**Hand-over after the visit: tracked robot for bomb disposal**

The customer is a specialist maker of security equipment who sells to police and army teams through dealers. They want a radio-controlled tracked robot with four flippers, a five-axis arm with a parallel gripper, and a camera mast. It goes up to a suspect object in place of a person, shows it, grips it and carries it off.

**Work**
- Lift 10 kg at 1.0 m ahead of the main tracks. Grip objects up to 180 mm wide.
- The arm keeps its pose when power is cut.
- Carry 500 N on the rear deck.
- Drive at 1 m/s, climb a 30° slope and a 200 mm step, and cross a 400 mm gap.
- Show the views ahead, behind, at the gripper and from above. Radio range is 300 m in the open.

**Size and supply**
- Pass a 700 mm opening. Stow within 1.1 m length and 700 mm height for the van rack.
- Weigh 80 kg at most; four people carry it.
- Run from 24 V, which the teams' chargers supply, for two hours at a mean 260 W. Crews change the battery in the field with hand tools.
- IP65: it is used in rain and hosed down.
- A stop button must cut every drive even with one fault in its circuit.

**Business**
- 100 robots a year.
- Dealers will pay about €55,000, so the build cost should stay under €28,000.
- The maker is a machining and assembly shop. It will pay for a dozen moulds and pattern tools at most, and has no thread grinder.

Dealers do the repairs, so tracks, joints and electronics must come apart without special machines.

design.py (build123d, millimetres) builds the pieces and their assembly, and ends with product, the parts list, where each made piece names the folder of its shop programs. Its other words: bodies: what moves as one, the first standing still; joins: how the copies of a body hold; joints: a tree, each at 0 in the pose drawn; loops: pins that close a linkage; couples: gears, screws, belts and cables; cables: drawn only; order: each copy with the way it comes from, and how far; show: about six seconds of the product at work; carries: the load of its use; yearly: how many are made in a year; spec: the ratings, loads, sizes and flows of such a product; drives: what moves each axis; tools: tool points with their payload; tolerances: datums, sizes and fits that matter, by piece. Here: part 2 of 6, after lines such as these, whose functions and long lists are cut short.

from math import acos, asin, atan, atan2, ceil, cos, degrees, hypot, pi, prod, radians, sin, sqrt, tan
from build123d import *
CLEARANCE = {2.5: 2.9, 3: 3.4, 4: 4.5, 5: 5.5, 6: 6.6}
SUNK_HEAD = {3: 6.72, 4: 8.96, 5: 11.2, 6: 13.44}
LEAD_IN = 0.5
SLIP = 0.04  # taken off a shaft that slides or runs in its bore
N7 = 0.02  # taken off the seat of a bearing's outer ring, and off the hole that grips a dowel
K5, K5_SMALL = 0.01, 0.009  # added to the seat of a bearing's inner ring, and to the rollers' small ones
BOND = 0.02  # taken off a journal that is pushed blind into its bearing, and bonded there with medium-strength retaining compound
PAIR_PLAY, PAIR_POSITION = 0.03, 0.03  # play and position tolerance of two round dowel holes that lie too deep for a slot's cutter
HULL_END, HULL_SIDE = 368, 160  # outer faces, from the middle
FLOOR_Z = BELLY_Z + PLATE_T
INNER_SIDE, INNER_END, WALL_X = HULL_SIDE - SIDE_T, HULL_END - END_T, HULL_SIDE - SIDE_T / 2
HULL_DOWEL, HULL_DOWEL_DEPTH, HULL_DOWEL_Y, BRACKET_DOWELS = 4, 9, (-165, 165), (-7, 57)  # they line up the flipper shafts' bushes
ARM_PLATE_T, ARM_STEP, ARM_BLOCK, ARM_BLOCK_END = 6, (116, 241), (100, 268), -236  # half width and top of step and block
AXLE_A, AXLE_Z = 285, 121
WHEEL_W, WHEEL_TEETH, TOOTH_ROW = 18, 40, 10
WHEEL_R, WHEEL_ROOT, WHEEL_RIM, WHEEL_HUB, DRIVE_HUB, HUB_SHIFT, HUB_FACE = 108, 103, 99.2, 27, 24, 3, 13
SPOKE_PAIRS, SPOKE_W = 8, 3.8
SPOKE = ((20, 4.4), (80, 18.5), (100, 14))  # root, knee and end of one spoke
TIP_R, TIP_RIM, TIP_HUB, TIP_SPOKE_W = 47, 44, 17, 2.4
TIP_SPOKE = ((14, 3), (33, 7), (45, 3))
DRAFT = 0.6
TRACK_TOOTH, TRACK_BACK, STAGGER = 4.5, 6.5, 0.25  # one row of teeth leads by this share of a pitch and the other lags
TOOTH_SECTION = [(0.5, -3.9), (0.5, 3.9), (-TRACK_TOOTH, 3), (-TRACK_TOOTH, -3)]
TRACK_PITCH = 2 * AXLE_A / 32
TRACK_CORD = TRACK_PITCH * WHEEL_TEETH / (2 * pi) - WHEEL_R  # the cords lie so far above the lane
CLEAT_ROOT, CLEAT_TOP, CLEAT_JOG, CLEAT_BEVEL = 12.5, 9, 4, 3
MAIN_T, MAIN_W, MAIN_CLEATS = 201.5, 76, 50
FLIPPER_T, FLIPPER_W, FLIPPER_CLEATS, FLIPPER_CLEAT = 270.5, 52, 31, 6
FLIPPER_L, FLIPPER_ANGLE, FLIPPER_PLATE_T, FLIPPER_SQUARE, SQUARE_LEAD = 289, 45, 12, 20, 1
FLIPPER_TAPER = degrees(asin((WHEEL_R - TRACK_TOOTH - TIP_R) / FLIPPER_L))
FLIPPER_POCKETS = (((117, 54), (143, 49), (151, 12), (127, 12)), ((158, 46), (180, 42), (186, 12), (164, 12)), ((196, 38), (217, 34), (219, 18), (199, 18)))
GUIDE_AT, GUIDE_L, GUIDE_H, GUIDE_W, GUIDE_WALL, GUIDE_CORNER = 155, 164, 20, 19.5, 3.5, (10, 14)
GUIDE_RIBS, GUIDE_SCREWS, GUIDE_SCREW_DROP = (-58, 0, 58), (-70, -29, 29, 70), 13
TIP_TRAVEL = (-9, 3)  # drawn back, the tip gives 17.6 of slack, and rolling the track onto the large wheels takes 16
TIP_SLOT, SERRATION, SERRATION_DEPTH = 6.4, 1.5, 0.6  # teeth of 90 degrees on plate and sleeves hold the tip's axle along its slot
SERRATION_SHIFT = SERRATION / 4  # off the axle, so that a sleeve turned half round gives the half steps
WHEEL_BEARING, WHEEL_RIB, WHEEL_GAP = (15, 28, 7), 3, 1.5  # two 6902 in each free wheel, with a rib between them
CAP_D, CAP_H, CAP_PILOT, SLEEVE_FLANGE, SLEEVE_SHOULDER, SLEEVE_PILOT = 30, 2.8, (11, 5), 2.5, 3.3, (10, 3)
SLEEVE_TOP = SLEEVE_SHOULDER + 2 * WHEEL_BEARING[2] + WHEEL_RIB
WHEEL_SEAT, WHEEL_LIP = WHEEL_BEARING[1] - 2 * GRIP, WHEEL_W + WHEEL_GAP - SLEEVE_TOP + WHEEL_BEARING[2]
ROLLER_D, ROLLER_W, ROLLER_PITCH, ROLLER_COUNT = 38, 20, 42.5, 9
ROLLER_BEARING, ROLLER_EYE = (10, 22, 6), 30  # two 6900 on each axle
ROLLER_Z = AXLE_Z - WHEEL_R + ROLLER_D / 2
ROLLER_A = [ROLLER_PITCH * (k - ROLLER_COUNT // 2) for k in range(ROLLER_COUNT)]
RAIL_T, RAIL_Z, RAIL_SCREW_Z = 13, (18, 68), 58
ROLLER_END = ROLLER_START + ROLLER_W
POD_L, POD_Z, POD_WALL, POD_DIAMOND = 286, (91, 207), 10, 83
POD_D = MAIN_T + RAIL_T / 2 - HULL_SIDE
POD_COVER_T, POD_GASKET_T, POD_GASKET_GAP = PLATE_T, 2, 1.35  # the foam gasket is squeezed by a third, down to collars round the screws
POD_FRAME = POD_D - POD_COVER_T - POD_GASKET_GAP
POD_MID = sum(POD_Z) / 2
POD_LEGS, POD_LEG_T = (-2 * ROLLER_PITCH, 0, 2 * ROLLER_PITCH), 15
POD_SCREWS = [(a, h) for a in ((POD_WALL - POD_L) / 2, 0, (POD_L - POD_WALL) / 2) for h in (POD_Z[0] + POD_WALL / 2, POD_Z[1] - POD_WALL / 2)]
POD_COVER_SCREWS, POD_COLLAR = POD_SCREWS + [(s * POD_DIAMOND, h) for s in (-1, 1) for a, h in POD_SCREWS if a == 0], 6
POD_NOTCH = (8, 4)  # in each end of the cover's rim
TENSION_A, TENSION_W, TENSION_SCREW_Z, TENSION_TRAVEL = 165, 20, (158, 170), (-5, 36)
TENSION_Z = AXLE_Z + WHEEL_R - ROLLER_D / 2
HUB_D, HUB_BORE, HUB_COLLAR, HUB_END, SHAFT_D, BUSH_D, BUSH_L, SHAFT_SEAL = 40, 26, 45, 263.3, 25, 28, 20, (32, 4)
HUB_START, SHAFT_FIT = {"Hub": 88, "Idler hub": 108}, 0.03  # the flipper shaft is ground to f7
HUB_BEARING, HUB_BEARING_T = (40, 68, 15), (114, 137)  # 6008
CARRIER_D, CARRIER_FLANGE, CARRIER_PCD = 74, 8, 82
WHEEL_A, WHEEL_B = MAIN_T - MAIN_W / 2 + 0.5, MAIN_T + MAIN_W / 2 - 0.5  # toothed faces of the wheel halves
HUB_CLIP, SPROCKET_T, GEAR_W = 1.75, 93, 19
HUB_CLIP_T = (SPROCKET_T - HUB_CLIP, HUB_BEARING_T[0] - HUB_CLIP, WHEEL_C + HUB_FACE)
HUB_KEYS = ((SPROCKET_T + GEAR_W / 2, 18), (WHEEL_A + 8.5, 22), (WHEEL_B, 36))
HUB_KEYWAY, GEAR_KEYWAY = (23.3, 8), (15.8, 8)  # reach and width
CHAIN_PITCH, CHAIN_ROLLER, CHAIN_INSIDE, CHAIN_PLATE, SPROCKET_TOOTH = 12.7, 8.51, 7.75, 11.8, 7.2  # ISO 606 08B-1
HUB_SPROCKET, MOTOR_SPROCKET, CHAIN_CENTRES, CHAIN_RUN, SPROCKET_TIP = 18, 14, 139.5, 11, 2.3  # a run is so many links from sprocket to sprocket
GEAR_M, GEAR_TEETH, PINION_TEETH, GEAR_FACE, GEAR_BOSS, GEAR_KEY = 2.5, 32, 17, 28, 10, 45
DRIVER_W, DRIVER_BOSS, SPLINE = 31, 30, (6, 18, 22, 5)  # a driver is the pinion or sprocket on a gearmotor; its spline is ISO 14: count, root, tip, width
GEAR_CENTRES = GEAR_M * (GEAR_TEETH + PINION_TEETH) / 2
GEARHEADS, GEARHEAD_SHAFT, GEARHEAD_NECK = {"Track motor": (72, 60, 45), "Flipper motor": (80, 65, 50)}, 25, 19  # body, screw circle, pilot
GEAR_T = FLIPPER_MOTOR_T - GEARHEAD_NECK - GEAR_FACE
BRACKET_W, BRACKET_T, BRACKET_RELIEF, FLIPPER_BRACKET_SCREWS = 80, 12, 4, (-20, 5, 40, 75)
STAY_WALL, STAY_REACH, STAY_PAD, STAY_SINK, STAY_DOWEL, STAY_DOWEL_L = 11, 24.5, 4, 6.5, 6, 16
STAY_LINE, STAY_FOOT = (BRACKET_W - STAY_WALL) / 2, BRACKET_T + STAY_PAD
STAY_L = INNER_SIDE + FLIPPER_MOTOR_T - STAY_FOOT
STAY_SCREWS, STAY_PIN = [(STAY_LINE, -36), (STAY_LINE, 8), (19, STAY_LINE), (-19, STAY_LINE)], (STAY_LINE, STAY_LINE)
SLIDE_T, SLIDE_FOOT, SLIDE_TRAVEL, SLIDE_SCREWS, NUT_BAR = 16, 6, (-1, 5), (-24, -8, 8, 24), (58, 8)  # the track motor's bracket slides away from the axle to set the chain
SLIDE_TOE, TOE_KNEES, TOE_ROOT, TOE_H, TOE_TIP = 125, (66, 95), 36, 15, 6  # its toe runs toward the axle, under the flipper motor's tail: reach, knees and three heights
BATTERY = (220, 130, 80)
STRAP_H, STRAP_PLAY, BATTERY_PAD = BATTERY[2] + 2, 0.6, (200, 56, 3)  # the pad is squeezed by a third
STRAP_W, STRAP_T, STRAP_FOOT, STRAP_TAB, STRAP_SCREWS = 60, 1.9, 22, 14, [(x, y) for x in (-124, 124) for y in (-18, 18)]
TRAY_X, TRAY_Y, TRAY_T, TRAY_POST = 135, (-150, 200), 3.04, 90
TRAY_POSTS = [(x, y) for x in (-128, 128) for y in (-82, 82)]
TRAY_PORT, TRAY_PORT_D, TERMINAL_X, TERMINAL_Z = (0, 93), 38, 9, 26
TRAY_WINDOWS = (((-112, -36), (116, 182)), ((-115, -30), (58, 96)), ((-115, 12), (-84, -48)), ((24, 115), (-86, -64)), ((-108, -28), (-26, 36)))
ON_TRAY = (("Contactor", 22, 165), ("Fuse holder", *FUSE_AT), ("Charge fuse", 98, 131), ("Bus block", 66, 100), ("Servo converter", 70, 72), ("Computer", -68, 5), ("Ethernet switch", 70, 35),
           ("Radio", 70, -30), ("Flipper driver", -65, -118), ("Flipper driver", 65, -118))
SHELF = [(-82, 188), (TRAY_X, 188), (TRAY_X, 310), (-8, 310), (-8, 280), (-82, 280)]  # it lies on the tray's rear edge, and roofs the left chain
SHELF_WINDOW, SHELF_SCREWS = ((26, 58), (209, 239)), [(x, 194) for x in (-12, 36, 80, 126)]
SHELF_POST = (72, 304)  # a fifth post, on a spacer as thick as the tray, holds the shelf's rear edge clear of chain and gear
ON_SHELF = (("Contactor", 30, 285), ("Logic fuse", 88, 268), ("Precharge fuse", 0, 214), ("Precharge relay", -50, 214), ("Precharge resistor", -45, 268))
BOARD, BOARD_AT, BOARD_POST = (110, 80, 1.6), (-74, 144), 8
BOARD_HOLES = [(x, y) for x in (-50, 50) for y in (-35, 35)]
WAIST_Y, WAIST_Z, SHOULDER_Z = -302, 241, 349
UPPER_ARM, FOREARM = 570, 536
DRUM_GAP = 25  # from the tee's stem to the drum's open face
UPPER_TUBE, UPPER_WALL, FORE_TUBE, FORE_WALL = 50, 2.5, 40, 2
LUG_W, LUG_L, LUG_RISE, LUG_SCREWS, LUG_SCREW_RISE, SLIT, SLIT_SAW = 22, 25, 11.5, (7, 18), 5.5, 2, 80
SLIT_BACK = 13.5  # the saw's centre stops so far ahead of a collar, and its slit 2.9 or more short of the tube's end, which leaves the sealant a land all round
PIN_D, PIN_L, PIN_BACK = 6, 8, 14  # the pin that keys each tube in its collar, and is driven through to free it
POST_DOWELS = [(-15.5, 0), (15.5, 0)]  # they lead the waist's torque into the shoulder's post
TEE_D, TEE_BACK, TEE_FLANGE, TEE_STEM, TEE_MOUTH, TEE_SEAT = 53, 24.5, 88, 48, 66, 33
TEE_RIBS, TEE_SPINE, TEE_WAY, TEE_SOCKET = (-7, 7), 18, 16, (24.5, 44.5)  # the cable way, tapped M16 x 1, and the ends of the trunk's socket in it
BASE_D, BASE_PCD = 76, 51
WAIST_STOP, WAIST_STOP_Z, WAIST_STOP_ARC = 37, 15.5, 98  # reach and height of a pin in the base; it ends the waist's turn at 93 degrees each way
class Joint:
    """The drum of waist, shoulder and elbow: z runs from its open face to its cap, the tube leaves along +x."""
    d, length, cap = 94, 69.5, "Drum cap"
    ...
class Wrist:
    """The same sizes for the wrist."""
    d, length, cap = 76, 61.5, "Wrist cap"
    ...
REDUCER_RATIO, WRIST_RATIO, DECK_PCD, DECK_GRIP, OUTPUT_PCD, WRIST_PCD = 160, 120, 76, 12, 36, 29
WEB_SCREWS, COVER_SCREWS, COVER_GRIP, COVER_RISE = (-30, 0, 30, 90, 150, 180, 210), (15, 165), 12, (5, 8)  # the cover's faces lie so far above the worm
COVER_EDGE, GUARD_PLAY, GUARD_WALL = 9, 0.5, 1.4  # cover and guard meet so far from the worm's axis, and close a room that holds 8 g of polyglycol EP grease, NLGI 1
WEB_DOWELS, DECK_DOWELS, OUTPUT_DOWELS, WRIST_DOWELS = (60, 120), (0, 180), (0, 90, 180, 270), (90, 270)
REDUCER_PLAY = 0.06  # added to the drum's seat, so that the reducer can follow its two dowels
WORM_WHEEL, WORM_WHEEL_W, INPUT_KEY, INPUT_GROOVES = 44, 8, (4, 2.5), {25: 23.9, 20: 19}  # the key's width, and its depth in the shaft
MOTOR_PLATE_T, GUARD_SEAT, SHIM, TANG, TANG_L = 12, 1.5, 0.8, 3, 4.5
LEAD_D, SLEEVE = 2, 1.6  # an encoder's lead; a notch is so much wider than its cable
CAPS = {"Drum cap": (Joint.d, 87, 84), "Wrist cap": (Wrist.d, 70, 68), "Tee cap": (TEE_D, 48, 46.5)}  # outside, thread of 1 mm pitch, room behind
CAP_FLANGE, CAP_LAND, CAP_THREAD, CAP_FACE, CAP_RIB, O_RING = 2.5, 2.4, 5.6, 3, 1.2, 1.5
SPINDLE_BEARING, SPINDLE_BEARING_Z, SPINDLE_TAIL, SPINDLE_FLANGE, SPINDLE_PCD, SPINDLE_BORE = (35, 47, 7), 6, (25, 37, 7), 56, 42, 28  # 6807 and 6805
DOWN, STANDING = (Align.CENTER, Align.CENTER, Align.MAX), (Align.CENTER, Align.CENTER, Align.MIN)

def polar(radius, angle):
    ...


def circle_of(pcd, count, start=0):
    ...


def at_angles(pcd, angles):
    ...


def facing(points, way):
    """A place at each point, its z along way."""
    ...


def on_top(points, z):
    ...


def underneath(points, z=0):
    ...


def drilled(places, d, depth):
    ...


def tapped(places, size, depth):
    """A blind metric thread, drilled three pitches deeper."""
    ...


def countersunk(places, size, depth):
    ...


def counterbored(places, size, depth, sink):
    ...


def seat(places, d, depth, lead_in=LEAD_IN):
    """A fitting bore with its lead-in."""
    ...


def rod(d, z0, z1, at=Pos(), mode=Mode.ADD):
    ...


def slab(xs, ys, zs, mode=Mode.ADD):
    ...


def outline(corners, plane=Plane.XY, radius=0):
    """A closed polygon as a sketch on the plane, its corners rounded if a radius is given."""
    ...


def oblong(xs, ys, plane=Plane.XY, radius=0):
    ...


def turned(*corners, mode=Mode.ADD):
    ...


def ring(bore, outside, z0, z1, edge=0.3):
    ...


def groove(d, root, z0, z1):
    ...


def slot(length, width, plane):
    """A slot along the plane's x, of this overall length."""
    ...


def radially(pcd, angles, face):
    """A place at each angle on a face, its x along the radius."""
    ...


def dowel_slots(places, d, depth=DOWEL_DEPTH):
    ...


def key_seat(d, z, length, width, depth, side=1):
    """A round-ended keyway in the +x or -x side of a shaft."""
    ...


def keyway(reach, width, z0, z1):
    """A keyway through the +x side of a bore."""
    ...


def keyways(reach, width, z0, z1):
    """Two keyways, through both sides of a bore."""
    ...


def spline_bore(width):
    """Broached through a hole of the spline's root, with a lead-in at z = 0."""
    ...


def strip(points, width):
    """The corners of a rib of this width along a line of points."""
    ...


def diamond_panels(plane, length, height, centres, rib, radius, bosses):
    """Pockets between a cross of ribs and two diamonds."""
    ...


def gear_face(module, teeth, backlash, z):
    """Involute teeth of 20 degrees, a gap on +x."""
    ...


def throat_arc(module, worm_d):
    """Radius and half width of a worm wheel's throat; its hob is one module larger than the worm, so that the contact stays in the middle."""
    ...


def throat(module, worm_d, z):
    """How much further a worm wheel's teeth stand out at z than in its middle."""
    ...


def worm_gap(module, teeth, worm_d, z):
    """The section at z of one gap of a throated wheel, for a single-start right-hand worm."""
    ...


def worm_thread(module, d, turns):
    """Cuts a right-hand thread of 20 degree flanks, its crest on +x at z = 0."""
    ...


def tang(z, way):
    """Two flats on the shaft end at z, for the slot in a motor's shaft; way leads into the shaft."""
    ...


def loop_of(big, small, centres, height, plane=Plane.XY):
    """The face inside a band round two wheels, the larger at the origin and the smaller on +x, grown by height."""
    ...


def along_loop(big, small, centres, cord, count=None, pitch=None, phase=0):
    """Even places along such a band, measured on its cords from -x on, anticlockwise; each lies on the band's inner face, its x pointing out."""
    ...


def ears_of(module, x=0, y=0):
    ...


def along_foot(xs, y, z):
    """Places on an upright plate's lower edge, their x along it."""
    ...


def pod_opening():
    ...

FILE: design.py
def make_side_pod():
    """The frame round a track driver, with the legs that carry the roller rail: x along the track, y up, z outward from the hull."""
    half, leg_top = POD_L / 2, POD_D - RAIL_T
    with BuildPart() as pod:
        slab((-half, half), POD_Z, (0, POD_FRAME))
        for a in POD_LEGS:
            slab((a - 6, a + 6), (RAIL_SCREW_Z - 5.5, POD_Z[0]), (leg_top - POD_LEG_T, leg_top))
        fillet([e for e in pod.edges().filter_by(Axis.Z) if abs(e.center().Y - POD_Z[0]) < 0.01 and abs(e.center().X) < half - 1], 6.5)
        extrude(pod_opening(), POD_FRAME, mode=Mode.SUBTRACT)
        tapped(underneath(POD_SCREWS), 4, 10)
        with Locations(*on_top(POD_COVER_SCREWS, POD_FRAME)):
            Cylinder(POD_COLLAR / 2, POD_GASKET_GAP, align=STANDING)
        tapped(on_top(POD_COVER_SCREWS, POD_FRAME + POD_GASKET_GAP), 3, 9)
        drilled(underneath([(a, RAIL_SCREW_Z) for a in POD_LEGS], leg_top - POD_LEG_T), CLEARANCE[5], POD_LEG_T)
    return pod.part


def make_pod_cover():
    """It comes off from outside, with the tracks on."""
    face, bosses = Plane.XY.shift_origin((0, POD_MID, 0)).offset(POD_COVER_T), [(a, h - POD_MID, POD_WALL) for a, h in POD_COVER_SCREWS]
    with BuildPart() as cover:
        slab((-POD_L / 2, POD_L / 2), POD_Z, (0, POD_COVER_T))
        extrude(diamond_panels(face, POD_L - 8, POD_Z[1] - POD_Z[0] - 8, POD_DIAMOND, 4, 1.7, bosses), -2, mode=Mode.SUBTRACT)
        for s in (-1, 1):
            extrude(oblong((s * (POD_L / 2 - POD_NOTCH[1]), s * (POD_L / 2 + POD_NOTCH[1])), (-POD_NOTCH[0] / 2, POD_NOTCH[0] / 2), face, 1.7), -2, mode=Mode.SUBTRACT)
        countersunk(on_top(POD_COVER_SCREWS, POD_COVER_T), 3, POD_COVER_T)
    return cover.part


def make_pod_gasket():
    with BuildPart() as gasket:
        extrude(oblong((-POD_L / 2, POD_L / 2), POD_Z, radius=1), POD_GASKET_T)
        extrude(pod_opening(), POD_GASKET_T, mode=Mode.SUBTRACT)
        drilled(underneath(POD_COVER_SCREWS), POD_COLLAR + 0.2, POD_GASKET_T)
    return gasket.part


# ---------------------------------------------------------------- running gear
def roller_seats(points, z):
    """A bearing's seat in each face of a rail whose back lies at z, with a rib between the two."""
    _, d, w = ROLLER_BEARING
    drilled(underneath(points, z), d - 3, RAIL_T)
    seat(underneath(points, z) + on_top(points, z + RAIL_T), d - N7, w, 0.3)


def make_roller_rail():
    half = ROLLER_A[-1] + ROLLER_EYE / 2
    with BuildPart() as rail:
        extrude(outline([(-half, RAIL_Z[0]), (half, RAIL_Z[0]), (half, RAIL_Z[1]), (-half, RAIL_Z[1])], radius=6), RAIL_T)
        for k in range(2 - ROLLER_COUNT, ROLLER_COUNT - 1):
            a = k * ROLLER_PITCH / 2
            extrude(outline([(a - 8, 46), (a + 8, 46), (a + 8, RAIL_Z[1] - 2.5), (a - 8, RAIL_Z[1] - 2.5)], Plane.XY.offset(RAIL_T), 2.1), -3, mode=Mode.SUBTRACT)
        roller_seats([(a, ROLLER_Z) for a in ROLLER_A], 0)
        drilled(underneath([(a, RAIL_SCREW_Z) for a in POD_LEGS]), 5, RAIL_T)
    return rail.part


def make_tension_block():
    """Carries a return roller; it slides up on its two screws to tension the main track."""
    low, high, top = TENSION_SCREW_Z[0] - TENSION_TRAVEL[1], TENSION_SCREW_Z[1] - TENSION_TRAVEL[0], TENSION_Z - ROLLER_D / 2 - 3
    upright, sides = lambda z: Plane((0, (low + high) / 2, z), (0, 1, 0), (0, 0, 1)), (-TENSION_W / 2, TENSION_W / 2)
    with BuildPart() as block:
        slab(sides, (low - 9, top), (0, POD_D))
        slab(sides, (top, TENSION_Z), (POD_D - RAIL_T, POD_D))
        rod(ROLLER_EYE, POD_D - RAIL_T, POD_D, Pos(0, TENSION_Z))
        fillet([e for e in block.edges().filter_by(Axis.Z) if top + 1 < e.center().Y < TENSION_Z - 1], 6.5)
        extrude(slot(high - low + CLEARANCE[6], CLEARANCE[6], upright(0)), POD_D, mode=Mode.SUBTRACT)
        extrude(slot(high - low + 11, 11, upright(14)), POD_D, mode=Mode.SUBTRACT)
        roller_seats([(0, TENSION_Z)], POD_D - RAIL_T)
    return block.part


def make_roller():
    bore = ROLLER_BEARING[0] - 0.08
    with BuildPart() as roller:
        turned((bore, 0, LEAD_IN), (13.5, 0), (14.5, 0.5), (ROLLER_D, 0.5, 1), (ROLLER_D, ROLLER_W, 1), (bore, ROLLER_W, LEAD_IN))
    return roller.part


def make_roller_axle():
    """The origin lies in the rail's middle; both rollers are pressed on, between the head and a circlip."""
    end, d = ROLLER_END, ROLLER_BEARING[0] + K5_SMALL
    with BuildPart() as axle:
        turned((0, -end - 3), (d, -end - 3, 0.8), (d, end), (22, end), (22, end + 2, 0.6), (7, end + 2), (7, end - 5), (0, end - 5))
        groove(d, 9.6, -end - 1.1, -end)  # DIN 471
    return axle.part


def spoked_windows(spoke, width, hub, rim):
    """The windows between the kinked spokes, on the wheel's outer face."""
    with BuildSketch() as sketch:
        Circle(rim)
        Circle(hub, mode=Mode.SUBTRACT)
        with PolarLocations(0, SPOKE_PAIRS):
            for side in (-1, 1):
                add(outline(strip([(x, side * y) for x, y in spoke], width)), mode=Mode.SUBTRACT)
    return sketch.sketch


def cut_windows(spoke, width, hub, rim):
    for window in spoked_windows(spoke, width, hub, rim).faces():
        extrude(window, WHEEL_W, dir=(0, 0, 1), taper=DRAFT, mode=Mode.SUBTRACT)


def drafted(r, length):
    return r - length * tan(radians(DRAFT))


def toothed_wheel(hub):
    """Rim and spokes of the large wheels: teeth from z = 0, then a plain band that guides the track."""
    step, tip = 360 / WHEEL_TEETH, WHEEL_R - 0.05
    tooth = [(WHEEL_ROOT, -4.6), (tip, -3.7), (tip, 3.7), (WHEEL_ROOT, 4.6)]
    corners = [polar(r, step * (k + 0.5 + STAGGER) + degrees(w / r)) for k in range(WHEEL_TEETH) for r, w in tooth]
    with BuildPart() as wheel:
        extrude(outline(corners, Plane.XY.offset(TOOTH_ROW)), TOOTH_ROW, dir=(0, 0, -1), taper=DRAFT)
        turned((0, TOOTH_ROW), (2 * WHEEL_R, TOOTH_ROW), (2 * drafted(WHEEL_R, WHEEL_W - TOOTH_ROW), WHEEL_W), (0, WHEEL_W))
        cut_windows(SPOKE, SPOKE_W, hub, WHEEL_RIM)
        coring(WHEEL_RIM + 2.2, WHEEL_R - 2.2, WHEEL_W, TOOTH_ROW + 2.4)
        with BuildSketch(Plane.XY.offset(TOOTH_ROW + 2.4)):  # hollows in the teeth
            with PolarLocations((WHEEL_RIM + WHEEL_R) / 2, WHEEL_TEETH, step * (0.5 + STAGGER)):
                Rectangle(3.6, 4)
        extrude(amount=-TOOTH_ROW, taper=DRAFT, mode=Mode.SUBTRACT)
    return wheel.part


def coring(inner, outer, face, floor):
    """A ring-shaped hollow that keeps a moulded wall even."""
    turned((2 * inner, face), (2 * outer, face), (2 * outer - 0.4, floor), (2 * inner + 0.4, floor), mode=Mode.SUBTRACT)


def bearing_hub():
    """A bearing's seat in each face; the rib between them holds the wheel both ways."""
    rib, inner = WHEEL_LIP + WHEEL_RIB, WHEEL_LIP + WHEEL_RIB + WHEEL_BEARING[2]
    turned((0, 0), (WHEEL_SEAT + 0.8, 0), (WHEEL_SEAT, 0.4), (WHEEL_SEAT, WHEEL_LIP), (24, WHEEL_LIP), (24, rib), (WHEEL_SEAT, rib), (WHEEL_SEAT, inner), (CAP_D - 0.4, inner + 0.8),
           (CAP_D - 0.2, WHEEL_W), (0, WHEEL_W), mode=Mode.SUBTRACT)


def make_drive_wheel():
    with BuildPart() as wheel:
        add(toothed_wheel(DRIVE_HUB))
        turned((0, 0), (2 * DRIVE_HUB - 0.2, 0), (2 * DRIVE_HUB - 0.4, -HUB_SHIFT), (0, -HUB_SHIFT))
        for s in (-1, 1):  # walls round the two keyways
            extrude(oblong((s * 20, s * (DRIVE_HUB + 3.3)), (-7.5, 7.5), Plane.XY.offset(HUB_FACE)), -HUB_FACE - HUB_SHIFT, taper=DRAFT)
        turned((0, HUB_FACE), (2 * DRIVE_HUB + 5, HUB_FACE), (2 * DRIVE_HUB + 7, WHEEL_W), (0, WHEEL_W), mode=Mode.SUBTRACT)
        rod(HUB_D, -HUB_SHIFT, HUB_FACE, mode=Mode.SUBTRACT)  # bored and broached after moulding, so that the keys have no play
        keyways(*HUB_KEYWAY, -HUB_SHIFT, HUB_FACE)
    return wheel.part


def make_idler_wheel():
    with BuildPart() as wheel:
        add(toothed_wheel(WHEEL_HUB))
        bearing_hub()
        coring(TIP_HUB, WHEEL_HUB - 3, WHEEL_W, 3)
    return wheel.part


def make_tip_wheel():
    band = TIP_R + TRACK_TOOTH
    with BuildPart() as wheel:
        turned((0, 0), (2 * drafted(TIP_R, TOOTH_ROW), 0), (2 * TIP_R, TOOTH_ROW), (2 * band, TOOTH_ROW), (2 * drafted(band, WHEEL_W - TOOTH_ROW), WHEEL_W), (0, WHEEL_W))
        cut_windows(TIP_SPOKE, TIP_SPOKE_W, TIP_HUB, TIP_RIM)
        coring(TIP_RIM + 2.2, band - 2, WHEEL_W, TOOTH_ROW + 2.2)
        bearing_hub()
    return wheel.part

def track(small, centres, width, cleats, cleat_h):
    """A corded rubber band with a row of teeth along each edge and chevron cleats outside; the driving wheel's axis is z."""
    band = (WHEEL_R, small, centres)
    foot, top = TRACK_BACK - 1.2, TRACK_BACK + cleat_h
    cleat = [(foot, -CLEAT_ROOT / 2), (top, -CLEAT_TOP / 2), (top, CLEAT_TOP / 2), (foot, CLEAT_ROOT / 2)]
    with BuildPart() as one_tooth:
        extrude(outline(TOOTH_SECTION), TOOTH_ROW)
    with BuildPart() as one_cleat:
        extrude(outline([(x, y + CLEAT_JOG / 2) for x, y in cleat]), hypot(CLEAT_JOG, width / 2), dir=(0, -CLEAT_JOG, width / 2))
        chamfer(one_cleat.faces().sort_by(Axis.Z)[-1].edges().sort_by(Axis.X)[-1], CLEAT_BEVEL)
        mirror(about=Plane.XY)
    with BuildPart() as belt:
        extrude(loop_of(*band, TRACK_BACK), width / 2, both=True)
        extrude(loop_of(*band, 0), width / 2, both=True, mode=Mode.SUBTRACT)
        with Locations(*(p * Pos(0, 0, z) for z, phase in ((-width / 2, STAGGER), (width / 2 - TOOTH_ROW, -STAGGER)) for p in along_loop(*band, TRACK_CORD, pitch=TRACK_PITCH, phase=phase))):
            add(one_tooth.part)
        with Locations(*along_loop(*band, TRACK_CORD, cleats)):
            add(one_cleat.part)
    return belt.part


def make_main_track():
    return track(WHEEL_R, 2 * AXLE_A, MAIN_W, MAIN_CLEATS, AXLE_Z - WHEEL_R - TRACK_BACK)


def make_flipper_track():
    return track(TIP_R + TRACK_TOOTH, FLIPPER_L, FLIPPER_W, FLIPPER_CLEATS, FLIPPER_CLEAT)


def guide_line(side):
    """Where a guide's middle lies on a flipper: x along the track's teeth, y out toward them."""
    return Rot(0, 0, -side * FLIPPER_TAPER) * Pos(GUIDE_AT, side * (WHEEL_R - TRACK_TOOTH)) * Rot(0, 0, 90 - 90 * side)


def serration_lines(first, start, end):
    """The x of each groove from start to end, if one lies at first."""
    return [first + k * SERRATION for k in range(ceil((start - first) / SERRATION), ceil((end - first) / SERRATION))]


def serrate(lines, z, way):
    """V grooves right across the face at z, which looks along way."""
    mouth = SERRATION_DEPTH + 0.1
    grooves = [outline([(x, z - way * SERRATION_DEPTH), (x + mouth, z + way * 0.1), (x - mouth, z + way * 0.1)], Plane.XZ).face() for x in lines]
    extrude(Sketch(grooves), TIP_R, both=True, mode=Mode.SUBTRACT)


PLATE_GROOVES = serration_lines(FLIPPER_L + SERRATION_SHIFT, FLIPPER_L + TIP_TRAVEL[0] - CAP_D / 2, FLIPPER_L + TIP_TRAVEL[1] + CAP_D / 2)
SLEEVE_GROOVES, SLEEVE_CREST = serration_lines(SERRATION_SHIFT + SERRATION / 2, -CAP_D / 2, CAP_D / 2), SERRATION / 2 - 2 * SERRATION_DEPTH


def make_flipper_plate():
    """x runs from the axle to the tip; z = 0 is the plate's middle."""
    half = FLIPPER_PLATE_T / 2
    at = lambda side, along, drop: tuple((guide_line(side) * Pos(side * along, -drop)).position)[:2]
    edge = [(-34, 30), (20, 52), at(1, -GUIDE_L / 2, 0.3), at(1, GUIDE_L / 2, 0.3), (FLIPPER_L + 22, 16)]
    with BuildPart() as plate:
        extrude(outline(edge + [(x, -y) for x, y in edge[::-1]], radius=7), half, both=True)
        for face in (-1, 1):
            for side in (-1, 1):
                for pocket in FLIPPER_POCKETS:
                    extrude(outline([(x, side * y) for x, y in pocket], Plane.XY.offset(face * half), 2.9), -face * 4.5, mode=Mode.SUBTRACT)
        for side in (-1, 1):
            extrude(outline([(42, side * 8), (98, side * 8), (92, side * 58), (42, side * 40)], radius=7), half, both=True, mode=Mode.SUBTRACT)
        Box(FLIPPER_SQUARE, FLIPPER_SQUARE, FLIPPER_PLATE_T, mode=Mode.SUBTRACT)
        extrude(slot(TIP_TRAVEL[1] - TIP_TRAVEL[0] + TIP_SLOT, TIP_SLOT, Plane.XY.shift_origin((FLIPPER_L + sum(TIP_TRAVEL) / 2, 0, 0))), half, both=True, mode=Mode.SUBTRACT)  # tensions the track
        for face in (-1, 1):
            serrate(PLATE_GROOVES, face * half, face)
        drilled(on_top([at(side, s, GUIDE_SCREW_DROP) for side in (-1, 1) for s in GUIDE_SCREWS], half), 3, FLIPPER_PLATE_T)
    return plate.part


def make_track_guide():
    """x along the track, y = 0 at its teeth, z out from the flipper plate."""
    half, slope = GUIDE_L / 2, GUIDE_W * tan(radians(DRAFT))
    end = [(half - GUIDE_CORNER[0], -GUIDE_H), (half, GUIDE_CORNER[1] - GUIDE_H), (half, -1)]
    with BuildPart() as guide:
        extrude(outline(end + [(-x, y) for x, y in end[::-1]]), 3, taper=DRAFT)
        extrude(outline([(-half - 0.5, -GUIDE_WALL - slope), (half + 0.5, -GUIDE_WALL - slope), (half + 0.5, 0), (-half - 0.5, 0)]), GUIDE_W, taper=DRAFT)
        for x in GUIDE_RIBS:
            loft([outline([(x - w, -depth), (x + w, -depth), (x + w, -2), (x - w, -2)], Plane.XY.offset(z)) for z, w, depth in ((2, 1.5, GUIDE_H - 1), (GUIDE_W - 0.5, 1.3, GUIDE_WALL + 1))], ruled=True)
        drilled(on_top([(x, -GUIDE_SCREW_DROP) for x in GUIDE_SCREWS], 3), CLEARANCE[3], 3)
    return guide.part


def wheel_sleeve(*foot):
    """The journal of a free wheel on its flange, under which lie the corners of its foot; z = 0 lies on the flipper plate."""
    end, journal, cap = SLEEVE_TOP - 0.2, WHEEL_BEARING[0] - 0.01, CAP_PILOT[1] + 0.3
    turned((6.2, foot[0][1]), *foot, (CAP_D - 2, SLEEVE_FLANGE, 0.3), (19, SLEEVE_FLANGE), (19, SLEEVE_SHOULDER),
           (journal, SLEEVE_SHOULDER), (journal, end, LEAD_IN), (CAP_PILOT[0], end), (CAP_PILOT[0], end - cap), (6.2, end - cap))


def make_axle_sleeve():
    """Its pilot stands in the flipper shaft's end."""
    pilot = SLEEVE_PILOT[0] - SLIP
    with BuildPart() as sleeve:
        wheel_sleeve((pilot, -SLEEVE_PILOT[1], LEAD_IN), (pilot, 0), (CAP_D - 2, 0, 0.3))
    return sleeve.part


def make_tip_sleeve():
    """Its teeth lie in those of the plate. With the nut backed off one turn, the tip is levered out until the track is taut."""
    with BuildPart() as sleeve:
        wheel_sleeve((CAP_D - 2, SLEEVE_CREST))
        serrate(SLEEVE_GROOVES, SLEEVE_CREST, -1)
    return sleeve.part


def make_hub_cap():
    """z = 0 lies on the outer bearing's inner ring."""
    pilot, length = CAP_PILOT[0] - 0.1, CAP_PILOT[1]
    with BuildPart() as cap:
        turned((CLEARANCE[6], -length), (pilot, -length, 0.3), (pilot, 0), (19, 0), (19, 0.6), (CAP_D, 0.6), (CAP_D, CAP_H - 0.5, 0.6), (22, CAP_H - 0.5), (21, CAP_H), (SUNK_HEAD[6], CAP_H),
               (CLEARANCE[6], CAP_H - (SUNK_HEAD[6] - CLEARANCE[6]) / 2))
    return cap.part


# ---------------------------------------------------------------- hubs and chassis drives; z is t
def make_bearing_carrier():
    (inner, outer), d, w = HUB_BEARING_T, HUB_BEARING[1] - N7, HUB_BEARING[2]
    flange, fit = INNER_SIDE - CARRIER_FLANGE, CARRIER_D - SLIP
    with BuildPart() as carrier:
        turned((d, inner, LEAD_IN), (CARRIER_D, inner, LEAD_IN), (CARRIER_D, flange), (91, flange, LEAD_IN), (91, INNER_SIDE, LEAD_IN), (fit, INNER_SIDE), (fit, HULL_SIDE, LEAD_IN),
               (d, HULL_SIDE, LEAD_IN), (d, outer), (d - 6, outer), (d - 6, inner + w), (d, inner + w))
        drilled(on_top(circle_of(CARRIER_PCD, 6), INNER_SIDE), CLEARANCE[4], CARRIER_FLANGE)
    return carrier.part


def hub_tube(name):
    """The flipper shaft runs in one bush at the outer end, behind its seal."""
    start, end, collar, driven = HUB_START[name], HUB_END, (HUB_BEARING_T[1] + HUB_BEARING[2], WHEEL_A - HUB_SHIFT), name == "Hub"
    loose, tight, (seal, seal_w) = HUB_D - SLIP, HUB_D + K5, SHAFT_SEAL  # under the sprocket and the wheels, and under the bearings
    with BuildPart() as hub:
        turned((HUB_BORE, start, 1), (loose, start, 1), (loose, HUB_CLIP_T[1] - 2), (tight, HUB_CLIP_T[1] - 1), (tight, collar[0]), (HUB_COLLAR, collar[0], LEAD_IN), (HUB_COLLAR, collar[1], LEAD_IN),
               (loose, collar[1]), (loose, end, 1), (seal, end, LEAD_IN), (seal, end - seal_w), (BUSH_D, end - seal_w, LEAD_IN), (BUSH_D, end - seal_w - BUSH_L), (HUB_BORE, end - seal_w - BUSH_L))
        for t in HUB_CLIP_T[not driven:]:
            groove(HUB_D, 37.5, t - 0.05, t + HUB_CLIP + 0.05)
        for side in (-1, 1):
            for t, length in HUB_KEYS[1:] + ((HUB_KEYS[0][0] - 5, HUB_KEYS[0][1] + 10),) * driven:  # the sprocket's seats run out of the end
                key_seat(HUB_D, t, length - 0.02, 8 - 0.02, 4, side)  # P9
    return hub.part


def make_hub():
    return hub_tube("Hub")


def make_idler_hub():
    return hub_tube("Idler hub")


def make_wheel_spacer():
    """It is centred in the wheel halves, and passes over the hub's keys."""
    with BuildPart() as spacer:
        ring(2 * HUB_KEYWAY[0] + 0.4, 2 * DRIVE_HUB + 4.8, 0, WHEEL_B - WHEEL_A - 2 * HUB_FACE - 0.2, LEAD_IN)  # leaves the moulded wheels their tolerance
    return spacer.part


def make_flipper_shaft():
    """z = 0 lies in the robot's middle."""
    shoulder, end, flat = FLIPPER_T - FLIPPER_PLATE_T / 2, FLIPPER_T + FLIPPER_PLATE_T / 2 - 0.3, (FLIPPER_SQUARE - SLIP) / 2
    with BuildPart() as shaft:
        rod(SHAFT_D - SHAFT_FIT, -end, end)
        for s in (-1, 1):
            for t in (-1, 1):
                step_ = [(flat, shoulder), (flat, end - SQUARE_LEAD), (flat - SQUARE_LEAD, end), (SHAFT_D, end), (SHAFT_D, shoulder)]
                for plane in (Plane.XZ, Plane.YZ):
                    extrude(outline([(t * x, s * z) for x, z in step_], plane), SHAFT_D, both=True, mode=Mode.SUBTRACT)
            tapped(facing([(0, 0, s * end)], (0, 0, s)), 6, 19)
            drilled(facing([(0, 0, s * end)], (0, 0, s)), *SLEEVE_PILOT)
            key_seat(SHAFT_D, GEAR_T + GEAR_FACE / 2, GEAR_KEY, 8, 4, s)
    return shaft.part


def make_flipper_gear():
    end = GEAR_FACE + GEAR_BOSS
    with BuildPart() as gear:
        extrude(gear_face(GEAR_M, GEAR_TEETH, 0.2, 0), GEAR_FACE)
        turned((0, -GEAR_BOSS), (40, -GEAR_BOSS, LEAD_IN), (40, end, LEAD_IN), (0, end))
        seat(on_top([(0, 0)], end), SHAFT_D, end + GEAR_BOSS)
        keyways(*GEAR_KEYWAY, -GEAR_BOSS, end)
        drilled(facing([(0, 20, GEAR_FACE + 4)], (0, 1, 0)), 5, 10)
    return gear.part


def make_flipper_pinion():
    with BuildPart() as pinion:
        extrude(gear_face(GEAR_M, PINION_TEETH, 0.2, 0), GEAR_FACE)
        turned((0, GEAR_FACE), (DRIVER_BOSS, GEAR_FACE), (DRIVER_BOSS, DRIVER_W, LEAD_IN), (0, DRIVER_W))
        spline_bore(DRIVER_W)
    return pinion.part


def sprocket_r(teeth):
    return CHAIN_PITCH / 2 / sin(pi / teeth)


def sprocket(teeth, bore, boss, width):
    """An 08B sprocket with a gap on +x."""
    r, seat_r = sprocket_r(teeth), 0.505 * CHAIN_ROLLER
    tip, low, high = 2 * (r + SPROCKET_TIP), (GEAR_W - SPROCKET_TOOTH) / 2, (GEAR_W + SPROCKET_TOOTH) / 2
    (x, y), (dx, dy) = polar(seat_r, 120), polar(8, 30)
    with BuildSketch() as gap:
        with BuildLine():
            ThreePointArc((x, y), (-seat_r, 0), (x, -y))
            Polyline((x, -y), (x + dx, -y - dy), (x + dx, y + dy), (x, y))
        make_face()
    with BuildPart() as wheel:
        turned((bore, 0, LEAD_IN), (boss, 0, LEAD_IN), (boss, low), (tip, low, 0.8), (tip, high, 0.8), (boss, high), (boss, width, LEAD_IN), (bore, width, LEAD_IN))
        with BuildSketch():
            with PolarLocations(r, teeth):
                add(gap.sketch)
        extrude(amount=GEAR_W, mode=Mode.SUBTRACT)
    return wheel.part


def make_hub_sprocket():
    with BuildPart() as wheel:
        add(sprocket(HUB_SPROCKET, HUB_D, 53, GEAR_W))
        keyways(*HUB_KEYWAY, 0, GEAR_W)
    return wheel.part


def make_motor_sprocket():
    with BuildPart() as wheel:
        add(sprocket(MOTOR_SPROCKET, SPLINE[1], DRIVER_BOSS, DRIVER_W))
        spline_bore(DRIVER_W)
    return wheel.part


def make_motor_bracket():
    """The origin lies on the motor's axis, in its face. Screws from under the belly clamp its slotted foot to a nut bar; a jack screw sets the chain and bears its pull,
    and a long toe props it on the belly against that pull's leverage."""
    half, foot, (_, pcd, pilot), (back, ahead) = BRACKET_W / 2, FLOOR_Z - AXLE_Z, GEARHEADS["Track motor"], SLIDE_TRAVEL
    floor, reach = foot + SLIDE_FOOT, NUT_BAR[0] / 2 + 2.1
    toe = [(SLIDE_TOE, foot), (SLIDE_TOE, foot + TOE_TIP), *((x, foot + TOE_H) for x in TOE_KNEES[::-1]), (half, foot + TOE_ROOT)]
    with BuildPart() as bracket:
        with BuildSketch() as side:
            add(outline([(-half, foot), *toe, (half, 22), (22, half - 2), (-22, half - 2), (-half, 22)]))
            fillet([side.vertices().sort_by_distance((*corner, 0))[0] for corner in toe[-2:]], 8)
        extrude(amount=SLIDE_T)
        seat(underneath([(0, 0)]), pilot + 0.1, SLIDE_T)
        counterbored(on_top(circle_of(pcd, 4, 45), SLIDE_T), 6, SLIDE_T, 6)
        extrude(oblong((back - reach, ahead + reach), (floor, floor + NUT_BAR[1] + 2), radius=2.1), SLIDE_T, mode=Mode.SUBTRACT)
        for x in SLIDE_SCREWS:
            extrude(slot(CLEARANCE[6] + ahead - back, CLEARANCE[6], Plane((x + (ahead + back) / 2, foot, SLIDE_T / 2), (1, 0, 0), (0, 1, 0))), SLIDE_FOOT + 1, mode=Mode.SUBTRACT)
        drilled(facing([(-half, floor + NUT_BAR[1] / 2, SLIDE_T / 2)], (-1, 0, 0)), 5, half - NUT_BAR[0] / 2)
    return bracket.part


def make_nut_bar():
    with BuildPart() as bar:
        Box(NUT_BAR[0], SLIDE_T, NUT_BAR[1], align=STANDING)
        drilled(underneath([(x, 0) for x in SLIDE_SCREWS]), 6, NUT_BAR[1])
    return bar.part


def stay_section(z):
    """A web ahead of the pinion, and a flange above it."""
    half, inside, foot = BRACKET_W / 2, BRACKET_W / 2 - STAY_WALL, FLOOR_Z - AXLE_Z + 0.5
    with BuildSketch(Plane.XY.offset(z)) as section:
        add(outline([(inside, foot), (half, foot), (half, half), (-STAY_REACH, half), (-STAY_REACH, inside), (inside, inside)]))
        fillet(section.vertices().sort_by_distance((inside, inside, 0))[0], 7)
    return section.sketch


def make_flipper_stay():
    """With the belly it forms a channel from bracket to side plate, which takes the drive's torque and the tooth force's leverage. Its dowels are driven in to lift it out."""
    with BuildPart() as stay:
        extrude(stay_section(0), STAY_L)
        drilled(underneath(STAY_SCREWS), CLEARANCE[6], STAY_L)
        drilled(underneath([STAY_PIN]) + on_top([STAY_PIN], STAY_L), STAY_DOWEL + N7, STAY_DOWEL_L + 2)
    return stay.part


BRACKET_HOLE, BRACKET_SLOT = along_foot([-x for x in BRACKET_DOWELS[::-1]], FLOOR_Z - AXLE_Z, BRACKET_T / 2)  # the hole lies under the bush


def make_flipper_bracket():
    """It also bears the flipper shaft, and has a pad for its stay; the motor lifts out through the slot."""
    half, foot, end, shaft = BRACKET_W / 2, FLOOR_Z - AXLE_Z, -GEAR_CENTRES - 28, on_top([(-GEAR_CENTRES, 0)], BRACKET_T)
    _, pcd, pilot = GEARHEADS["Flipper motor"]
    with BuildPart() as bracket:
        extrude(outline([(end, foot), (half, foot), (half, half), (-STAY_REACH, half), (end + 14, 28), (end, 14)]), BRACKET_T)
        extrude(stay_section(BRACKET_T), STAY_PAD)
        seat(underneath([(0, 0)]), pilot + 0.1, BRACKET_T)
        slab((-13, 13), (0, half), (0, STAY_FOOT), Mode.SUBTRACT)
        drilled(on_top(STAY_SCREWS, STAY_FOOT), 6, STAY_FOOT)
        drilled(on_top([STAY_PIN], STAY_FOOT), STAY_DOWEL - N7, STAY_FOOT)
        counterbored(on_top(circle_of(pcd, 4, 45), BRACKET_T), 6, BRACKET_T, 6)
        drilled(shaft, 44, BRACKET_RELIEF)
        seat(underneath([(-GEAR_CENTRES, 0)]), BUSH_D, BRACKET_T)
        tapped(facing([(-x, foot, BRACKET_T / 2) for x in FLIPPER_BRACKET_SCREWS], (0, -1, 0)), 5, 13)
        drilled([BRACKET_HOLE], HULL_DOWEL + N7, HULL_DOWEL_DEPTH)
        dowel_slots([BRACKET_SLOT], HULL_DOWEL, HULL_DOWEL_DEPTH)
    return bracket.part


def make_battery_strap():
    """A hat over the battery, with a tab down its front and its back."""
    (x, y), h, t = (size / 2 + STRAP_PLAY for size in BATTERY[:2]), STRAP_H, STRAP_T
    hat = [(0, h), (x, h), (x, 0), (x + STRAP_FOOT, 0), (x + STRAP_FOOT, t), (x + t, t), (x + t, h + t), (0, h + t)]
    tab = [(0, h), (y, h), (y, h - STRAP_TAB), (y + t, h - STRAP_TAB), (y + t, h + t), (0, h + t)]
    with BuildPart() as strap:
        for half, plane, inner, outer in ((hat, Plane.XZ, (1, 5), (2, 6)), (tab, Plane.YZ, (1,), (4,))):
            with BuildSketch(plane) as section:
                add(outline(half))
                for bends, radius in ((inner, t), (outer, 2 * t)):
                    fillet([v for v in section.vertices() if any(hypot(v.X - half[k][0], v.Y - half[k][1]) < 0.01 for k in bends)], radius)
                mirror(about=Plane.YZ)
            extrude(section.sketch, STRAP_W / 2, both=True)
        drilled(underneath(STRAP_SCREWS), CLEARANCE[4], t)
    return strap.part


def make_tray():
    with BuildPart() as tray:
        extrude(outline([(-TRAY_X, TRAY_Y[0]), (TRAY_X, TRAY_Y[0]), (TRAY_X, TRAY_Y[1]), (-TRAY_X, TRAY_Y[1])], radius=6), TRAY_T)
        drilled(underneath(TRAY_POSTS), CLEARANCE[4], TRAY_T)
        drilled(underneath([TRAY_PORT]), TRAY_PORT_D, TRAY_T)
        for xs, ys in TRAY_WINDOWS:
            extrude(oblong(xs, ys, radius=8), TRAY_T, mode=Mode.SUBTRACT)
        drilled(underneath([p for module in ON_TRAY for p in ears_of(*module)] + [(BOARD_AT[0] + x, BOARD_AT[1] + y) for x, y in BOARD_HOLES] + SHELF_SCREWS), 3, TRAY_T)
    return tray.part


def make_shelf():
    with BuildPart() as shelf:
        extrude(outline(SHELF, radius=4), TRAY_T)
        extrude(oblong(*SHELF_WINDOW, radius=4), TRAY_T, mode=Mode.SUBTRACT)
        drilled(underneath(SHELF_SCREWS), CLEARANCE[3], TRAY_T)
        drilled(underneath([SHELF_POST]), CLEARANCE[4], TRAY_T)
        drilled(underneath([p for module in ON_SHELF for p in ears_of(*module)]), 3, TRAY_T)
    return shelf.part


def make_power_board():
    with BuildPart() as board:
        Box(*BOARD, align=STANDING)
        drilled(underneath(BOARD_HOLES), 3.2, BOARD[2])
    return board.part


# ---------------------------------------------------------------- arm
def worm_drop(size):
    return (size.worm_d + size.module * WORM_WHEEL) / 2


def tube_axis(size, drop=None):
    """A place on a drum whose z runs out along the tube, and whose x points up."""
    return Location(Plane((0, -(drop or size.drop), size.z), (0, 1, 0), (1, 0, 0)))


def worm_axis(size):
    return tube_axis(size, worm_drop(size))


def tube_end(size):
    return size.plate_x + MOTOR_PLATE_T + 1


def web_face(size):
    return size.unit_l + size.web


def cover_screws(size):
    return at_angles(CAPS[size.cap][2] - 5, COVER_SCREWS)


TEE_TUBE = Location(Plane((0, 0, 0), (1, 0, 0), (0, -1, 0)))
BEARINGS = {"6008": HUB_BEARING, "6900": ROLLER_BEARING, "6902": WHEEL_BEARING, "688": (8, 16, 5), "686": (6, 13, 5), "6805": SPINDLE_TAIL, "6807": SPINDLE_BEARING}


def clamp_lugs(tube, d, mouth):
    r = d / 2
    corners = [(r - 6, -LUG_W / 2), (r + LUG_RISE - 2, -LUG_W / 2), (r + LUG_RISE, 2 - LUG_W / 2), (r + LUG_RISE, LUG_W / 2 - 2), (r + LUG_RISE - 2, LUG_W / 2), (r - 6, LUG_W / 2)]
    extrude(outline(corners, Plane(tube * Pos(0, 0, mouth))), -LUG_L)


def clamp_screws(tube, d, mouth, sink=0):
    return [tube * Pos(d / 2 + LUG_SCREW_RISE, LUG_W / 2 - sink, mouth - back) * Rot(-90, 0, 0) for back in LUG_SCREWS]


def slit_centre(tube, d, mouth):
    return tube * Pos(d / 2 + 2, 0, mouth + SLIT_BACK) * Rot(-90, 0, 0)


def pin_place(tube, d, mouth):
    return tube * Pos(-d / 2, 0, mouth - PIN_BACK) * Rot(0, -90, 0)


def clamp_cuts(tube, d, mouth, bore, floor):
    """The tube's seat, the slit, two M4 screws across it and the hole for the tube's pin."""
    seat([tube * Pos(0, 0, mouth)], bore, mouth - floor)
    rod(SLIT_SAW, -SLIT / 2, SLIT / 2, slit_centre(tube, d, mouth), Mode.SUBTRACT)
    counterbored(clamp_screws(tube, d, mouth), 4, LUG_W / 2, 4.2)
    drilled(clamp_screws(tube, d, mouth), 4, LUG_W)
    drilled([pin_place(tube, d, mouth) * Pos(0, 0, 3)], PIN_D - N7, 13)


def cap_seat(name, face, way):
    """Seal bore, fine thread and its relief, from the end face inward; way is the side on which the face lies."""
    outside, thread, _ = CAPS[name]
    z = lambda depth: face - way * depth
    end = CAP_LAND + CAP_THREAD
    turned((0, z(-5)), (outside + 1, z(-5)), (outside + 1, z(0)), (thread + 1, z(0), 0.3), (thread + 1, z(CAP_LAND)), (thread, z(CAP_LAND)), (thread, z(end)), (thread + 0.4, z(end)),
           (thread + 0.4, z(end + 2)), (0, z(end + 2)), mode=Mode.SUBTRACT)


def drum_skin(size):
    """The outside of a drum: its neck leaves flush with the drum's back and turns into the tube's collar."""
    bend, tube = (size.neck + 1 - size.d) / 2, tube_axis(size)
    with BuildPart() as skin:
        turned((0, 0), (size.d, 0, 0.8), (size.d, size.length, 0.8), (0, size.length))
        rod(size.neck, 0, size.drop, Location(Plane((bend, 0, size.z), (1, 0, 0), (0, -1, 0))))
        rod(size.neck, bend, size.collar_x[0] + 1, tube)
        with Locations(Pos(bend, -size.drop, size.z) * Rot(0, 0, 180)):
            Sphere(size.neck / 2, arc_size3=90, align=None)
        rod(size.collar, *size.collar_x, tube)
        clamp_lugs(tube, size.collar, size.collar_x[1])
    return skin.part


def worm_room(size, play=0):
    """The cored room of a worm, from the motor plate to its far bearing."""
    d, end = size.room - 2 * play, size.worm_tip + play
    with BuildPart() as room:
        turned((0, size.plate_x + 3), (d, size.plate_x + 3), (d, end + 7), (d - 14, end), (0, end))
    return room.part.moved(tube_axis(size))


def plate_screw(size):
    return tube_axis(size) * Pos(0, -size.neck / 2, size.plate_x + 4.5) * Rot(90, 0, 0)


def drum(size):
    web, tube, (_, d, w) = web_face(size), tube_axis(size), BEARINGS[size.bearing]
    with BuildPart() as housing:
        add(drum_skin(size))
        seat(underneath([(0, 0)]), size.unit_d + REDUCER_PLAY, size.unit_l)
        rod(size.web_bore, 0, size.length, mode=Mode.SUBTRACT)
        rod(CAPS[size.cap][2], web, size.length, mode=Mode.SUBTRACT)
        cap_seat(size.cap, size.length, 1)
        add(worm_room(size), mode=Mode.SUBTRACT)
        rod(size.plate_d, size.plate_x, tube_end(size), tube, Mode.SUBTRACT)
        rod(d, size.worm_tip - w - SHIM, size.worm_tip + 4, worm_axis(size), Mode.SUBTRACT)
        clamp_cuts(tube, size.collar, size.collar_x[1], size.tube, tube_end(size))
        countersunk(on_top(at_angles(size.web_pcd, WEB_SCREWS), web), size.web_screw, size.web)
        drilled(on_top(at_angles(size.web_pcd, WEB_DOWELS), web), size.dowel + PAIR_PLAY, size.web)
        tapped(on_top(cover_screws(size), web), 2.5, size.web)
        drilled([plate_screw(size)], size.motor_screw, 7)
    return housing.part


def make_joint_drum():
    return drum(Joint)


def make_wrist_drum():
    return drum(Wrist)

def tee_skin():
    face = DRUM_GAP - 0.5
    with BuildPart() as skin:
        turned((0, -TEE_BACK), (TEE_D, -TEE_BACK, 0.8), (TEE_D, 2), (TEE_FLANGE - 10, 14), (TEE_FLANGE - 10, 16.5), (TEE_FLANGE, 16.5, 0.8), (TEE_FLANGE, face, 0.8), (0, face))
        rod(TEE_STEM, 0, TEE_MOUTH, TEE_TUBE)
        extrude(outline([(-TEE_D / 2 + 1, 0), (-12, 4 - TEE_MOUTH), (12, 4 - TEE_MOUTH), (TEE_D / 2 - 1, 0)]), -TEE_BACK)
        for x in TEE_RIBS:
            extrude(outline([(-TEE_D / 2, 1 - TEE_BACK), (-TEE_D / 2, -TEE_BACK - CAP_FLANGE), (8 - TEE_MOUTH, -TEE_BACK - 0.5), (8 - TEE_MOUTH, 1 - TEE_BACK)], Plane.YZ.offset(x)), 1.5, both=True)
        flat, half = 0.5 - TEE_D / 2, TEE_SPINE / 2  # the flat spine down the stem, opposite the lugs
        extrude(outline([(flat, 1 - half), (flat, half - 1), (flat + 6, half + 2), (flat + 6, -half - 2)], Plane.XZ), TEE_MOUTH - 3)
        clamp_lugs(TEE_TUBE, TEE_STEM, TEE_MOUTH)
    return skin.part


TEE_SLOTS = radially(BASE_PCD, OUTPUT_DOWELS, Pos(0, 0, DRUM_GAP - Joint.output_l))


def make_joint_tee():
    """The shoulder's post and the forearm's root: z points to the drum, the stem to -y."""
    floor = DRUM_GAP - Joint.output_l
    with BuildPart() as tee:
        add(tee_skin())
        seat(on_top([(0, 0)], DRUM_GAP - 0.5), Joint.output_d, Joint.output_l - 0.5)
        rod(CAPS["Tee cap"][2], -TEE_BACK, floor - 8, mode=Mode.SUBTRACT)
        rod(Joint.hollow + 4, 0, floor, mode=Mode.SUBTRACT)
        cap_seat("Tee cap", -TEE_BACK, -1)
        rod(TEE_WAY, 0, TEE_SEAT, TEE_TUBE, Mode.SUBTRACT)
        clamp_cuts(TEE_TUBE, TEE_STEM, TEE_MOUTH, FORE_TUBE, TEE_SEAT)
        drilled(on_top(circle_of(OUTPUT_PCD, 6), floor), CLEARANCE[6], 8)
        dowel_slots(TEE_SLOTS, Joint.dowel)  # the seat centres the tee, and the dowels only drive it
        drilled([TEE_TUBE * place for place in on_top(POST_DOWELS, TEE_SEAT)], PIN_D + PAIR_PLAY, 9)
    return tee.part


def screw_cap(name, ribs, boss=0, rim=2.5):
    """A cap with an O-ring under its flange, which stops at z = 0; the ribs on its face take the spanner."""
    outside, thread, _ = CAPS[name]
    end, root = CAP_LAND + CAP_THREAD, thread + 1 - 1.6 * O_RING
    with BuildSketch(Plane.XY.offset(CAP_FLANGE)) as fields:
        Circle(outside / 2 - rim)
        for x, angle, width in ribs:
            with Locations((x, 0)):
                Rectangle(width, 2 * outside, rotation=angle, mode=Mode.SUBTRACT)
        if boss:
            Circle(boss / 2, mode=Mode.SUBTRACT)
        fillet(fields.vertices(), 2.1)
    with BuildPart() as cap:
        turned((0, CAP_FLANGE), (outside, CAP_FLANGE, 0.5), (outside, 0), (root, 0), (root, -2.15), (thread, -2.15), (thread, -end, 0.6), (thread - 6, -end, 0.3),
               (thread - 6, CAP_FLANGE - CAP_FACE), (0, CAP_FLANGE - CAP_FACE))
        extrude(fields.sketch, -CAP_RIB, mode=Mode.SUBTRACT)
    return cap.part


def make_drum_cap():
    return screw_cap("Drum cap", [(0, 45, 5), (0, -45, 5)], 16)


def make_wrist_cap():
    return screw_cap("Wrist cap", [(0, 45, 5), (0, -45, 5)], 16)


def make_tee_cap():
    return screw_cap("Tee cap", [(x, 0, 3) for x in TEE_RIBS], rim=2)


BASE_SLOTS = radially(BASE_PCD, OUTPUT_DOWELS, Rot(180, 0, 0))


def make_waist_base():
    """z = 0 lies on the reducer's output flange."""
    ring_z, top = (z - WAIST_Z - Joint.output_l for z in (ARM_BLOCK[1] + 0.5, SHOULDER_Z - TEE_MOUTH))
    end, fit, foot = top + TEE_MOUTH - TEE_SEAT - 0.5, FORE_TUBE - SLIP, Joint.output_d + 1.5
    with BuildPart() as base:
        turned((22, 0, LEAD_IN), (foot, 0, LEAD_IN), (foot, ring_z), (BASE_D, ring_z), (BASE_D, ring_z + 1.5), (BASE_D - 7, top - 3), (BASE_D - 13, top), (fit, top), (fit, end, 1), (22, end, 1))
        counterbored(on_top(circle_of(BASE_PCD, 8, 22.5), top), 5, top, top - 27)
        drilled(facing([(0, -FORE_TUBE / 2, top + PIN_BACK)], (0, -1, 0)), PIN_D, 14)
        drilled(facing([(0, WAIST_STOP, WAIST_STOP_Z)], (0, 1, 0)), PIN_D - N7, 16)
        dowel_slots(BASE_SLOTS, Joint.dowel)  # their cross centres the base
        drilled(on_top([(y, x) for x, y in POST_DOWELS], end), PIN_D - N7, 8.5)
    return base.part


def arm_tube(d, wall, length, pins):
    with BuildPart() as tube:
        turned((d - 2 * wall, 0), (d, 0), (d, length), (d - 2 * wall, length))
        drilled(facing([(-d / 2, 0, z) for z in pins], (-1, 0, 0)), PIN_D, wall + 2)
    return tube.part


def make_upper_arm_tube():
    length, pin = UPPER_ARM - 2 * tube_end(Joint), Joint.collar_x[1] - PIN_BACK - tube_end(Joint)
    return arm_tube(UPPER_TUBE, UPPER_WALL, length, (pin, length - pin))


def make_forearm_tube():
    length = FOREARM - TEE_SEAT - tube_end(Wrist)
    return arm_tube(FORE_TUBE, FORE_WALL, length, (TEE_MOUTH - PIN_BACK - TEE_SEAT, length - Wrist.collar_x[1] + PIN_BACK + tube_end(Wrist)))


# Inside the joints
def worm(size):
    """A worm about z = 0, with a journal at each end and a tang for the motor."""
    module, half, shank, tip, (bore, _, w) = size.module, size.worm_half, size.shank, size.worm_tip, BEARINGS[size.bearing]
    top, journal, collar, end = size.worm_d + 2 * module, bore - BOND, size.plate_x + GUARD_SEAT, size.plate_x + MOTOR_PLATE_T - 0.7
    with BuildPart() as screw:
        turned((0, tip - w), (journal, tip - w, LEAD_IN), (journal, tip), (shank, tip, 0.2), (shank, -half), (top, -half, module), (top, half, module), (shank, half), (shank, collar, 0.2),
               (journal, collar), (journal, end, LEAD_IN), (0, end))
        worm_thread(module, size.worm_d, int(half / (pi * module)) + 2)
        tang(end, -1)
    return screw.part


def make_joint_worm():
    return worm(Joint)


def make_wrist_worm():
    return worm(Wrist)


def input_keyway(size):
    """Reach and width."""
    return size.input_d / 2 + INPUT_KEY[0] - INPUT_KEY[1] + 0.3, INPUT_KEY[0]


def wheel_tip(size, z):
    return size.module * (WORM_WHEEL + 2) / 2 + throat(size.module, size.worm_d, z)


def worm_wheel(size):
    """It turns the reducer's input, with 2 N m at most; its throat wraps the worm, which presses one tooth with 295 MPa at the rated torque and 355 at most."""
    half, (_, edge) = WORM_WHEEL_W / 2, throat_arc(size.module, size.worm_d)
    with BuildPart() as gap:
        for heights in ((-half - 0.2, -edge), (-edge, 0, edge), (edge, half + 0.2)):
            loft([worm_gap(size.module, WORM_WHEEL, size.worm_d, z) for z in heights])
    with BuildPart() as wheel:
        with BuildSketch(Plane.XZ):
            with BuildLine():
                rim = ThreePointArc(*((wheel_tip(size, z), z) for z in (-edge, 0, edge)))
                Polyline(rim @ 1, (wheel_tip(size, half), half), (0, half), (0, -half), (wheel_tip(size, half), -half), rim @ 0)
            make_face()
        revolve(axis=Axis.Z)
        with PolarLocations(0, WORM_WHEEL):
            add(gap.part, mode=Mode.SUBTRACT)
        seat(underneath([(0, 0)], -half), size.input_d, WORM_WHEEL_W)
        keyway(*input_keyway(size), -half, half)
    return wheel.part


def make_joint_wheel():
    return worm_wheel(Joint)


def make_wrist_wheel():
    return worm_wheel(Wrist)


def notches(size):
    """Place and cable diameter, for the trunk and for the encoder's lead."""
    return (size.notch, size.trunk), (size.lead_notch, LEAD_D)


def motor_holes(size):
    return at_angles(size.motor_pcd, size.motor_angles)


def motor_plate(size):
    """z = 0 faces the worm; a set screw from -y clocks it. The notches are open to the rim, so that cables go in with their plugs on."""
    offset, (_, d, w) = size.drop - worm_drop(size), BEARINGS[size.bearing]
    with BuildPart() as plate:
        turned((0, 0), (size.plate_d - SLIP, 0, LEAD_IN), (size.plate_d - SLIP, MOTOR_PLATE_T, 0.3), (0, MOTOR_PLATE_T))
        counterbored(underneath([(offset + x, y) for x, y in motor_holes(size)]), size.motor_screw, MOTOR_PLATE_T, size.motor_screw + 3)
        for (x, y), cable_d in notches(size):
            extrude(slot(hypot(x, y) + cable_d + SLEEVE, cable_d + SLEEVE, Plane((1.5 * x, 1.5 * y, 0), (x, y, 0), (0, 0, 1))), MOTOR_PLATE_T, mode=Mode.SUBTRACT)
        drilled(facing([(0, -size.plate_d / 2, 4.5)], (0, -1, 0)), size.motor_screw + 0.1, 2.5)
        seat(underneath([(offset, 0)]), d, GUARD_SEAT + w, 0.3)
        drilled(underneath([(offset, 0)]), d - 2.5, MOTOR_PLATE_T)
    return plate.part


def make_motor_plate():
    return motor_plate(Joint)


def make_wrist_motor_plate():
    return motor_plate(Wrist)


def trough_d(size):
    return size.worm_d + 2 * (size.module + GUARD_PLAY)
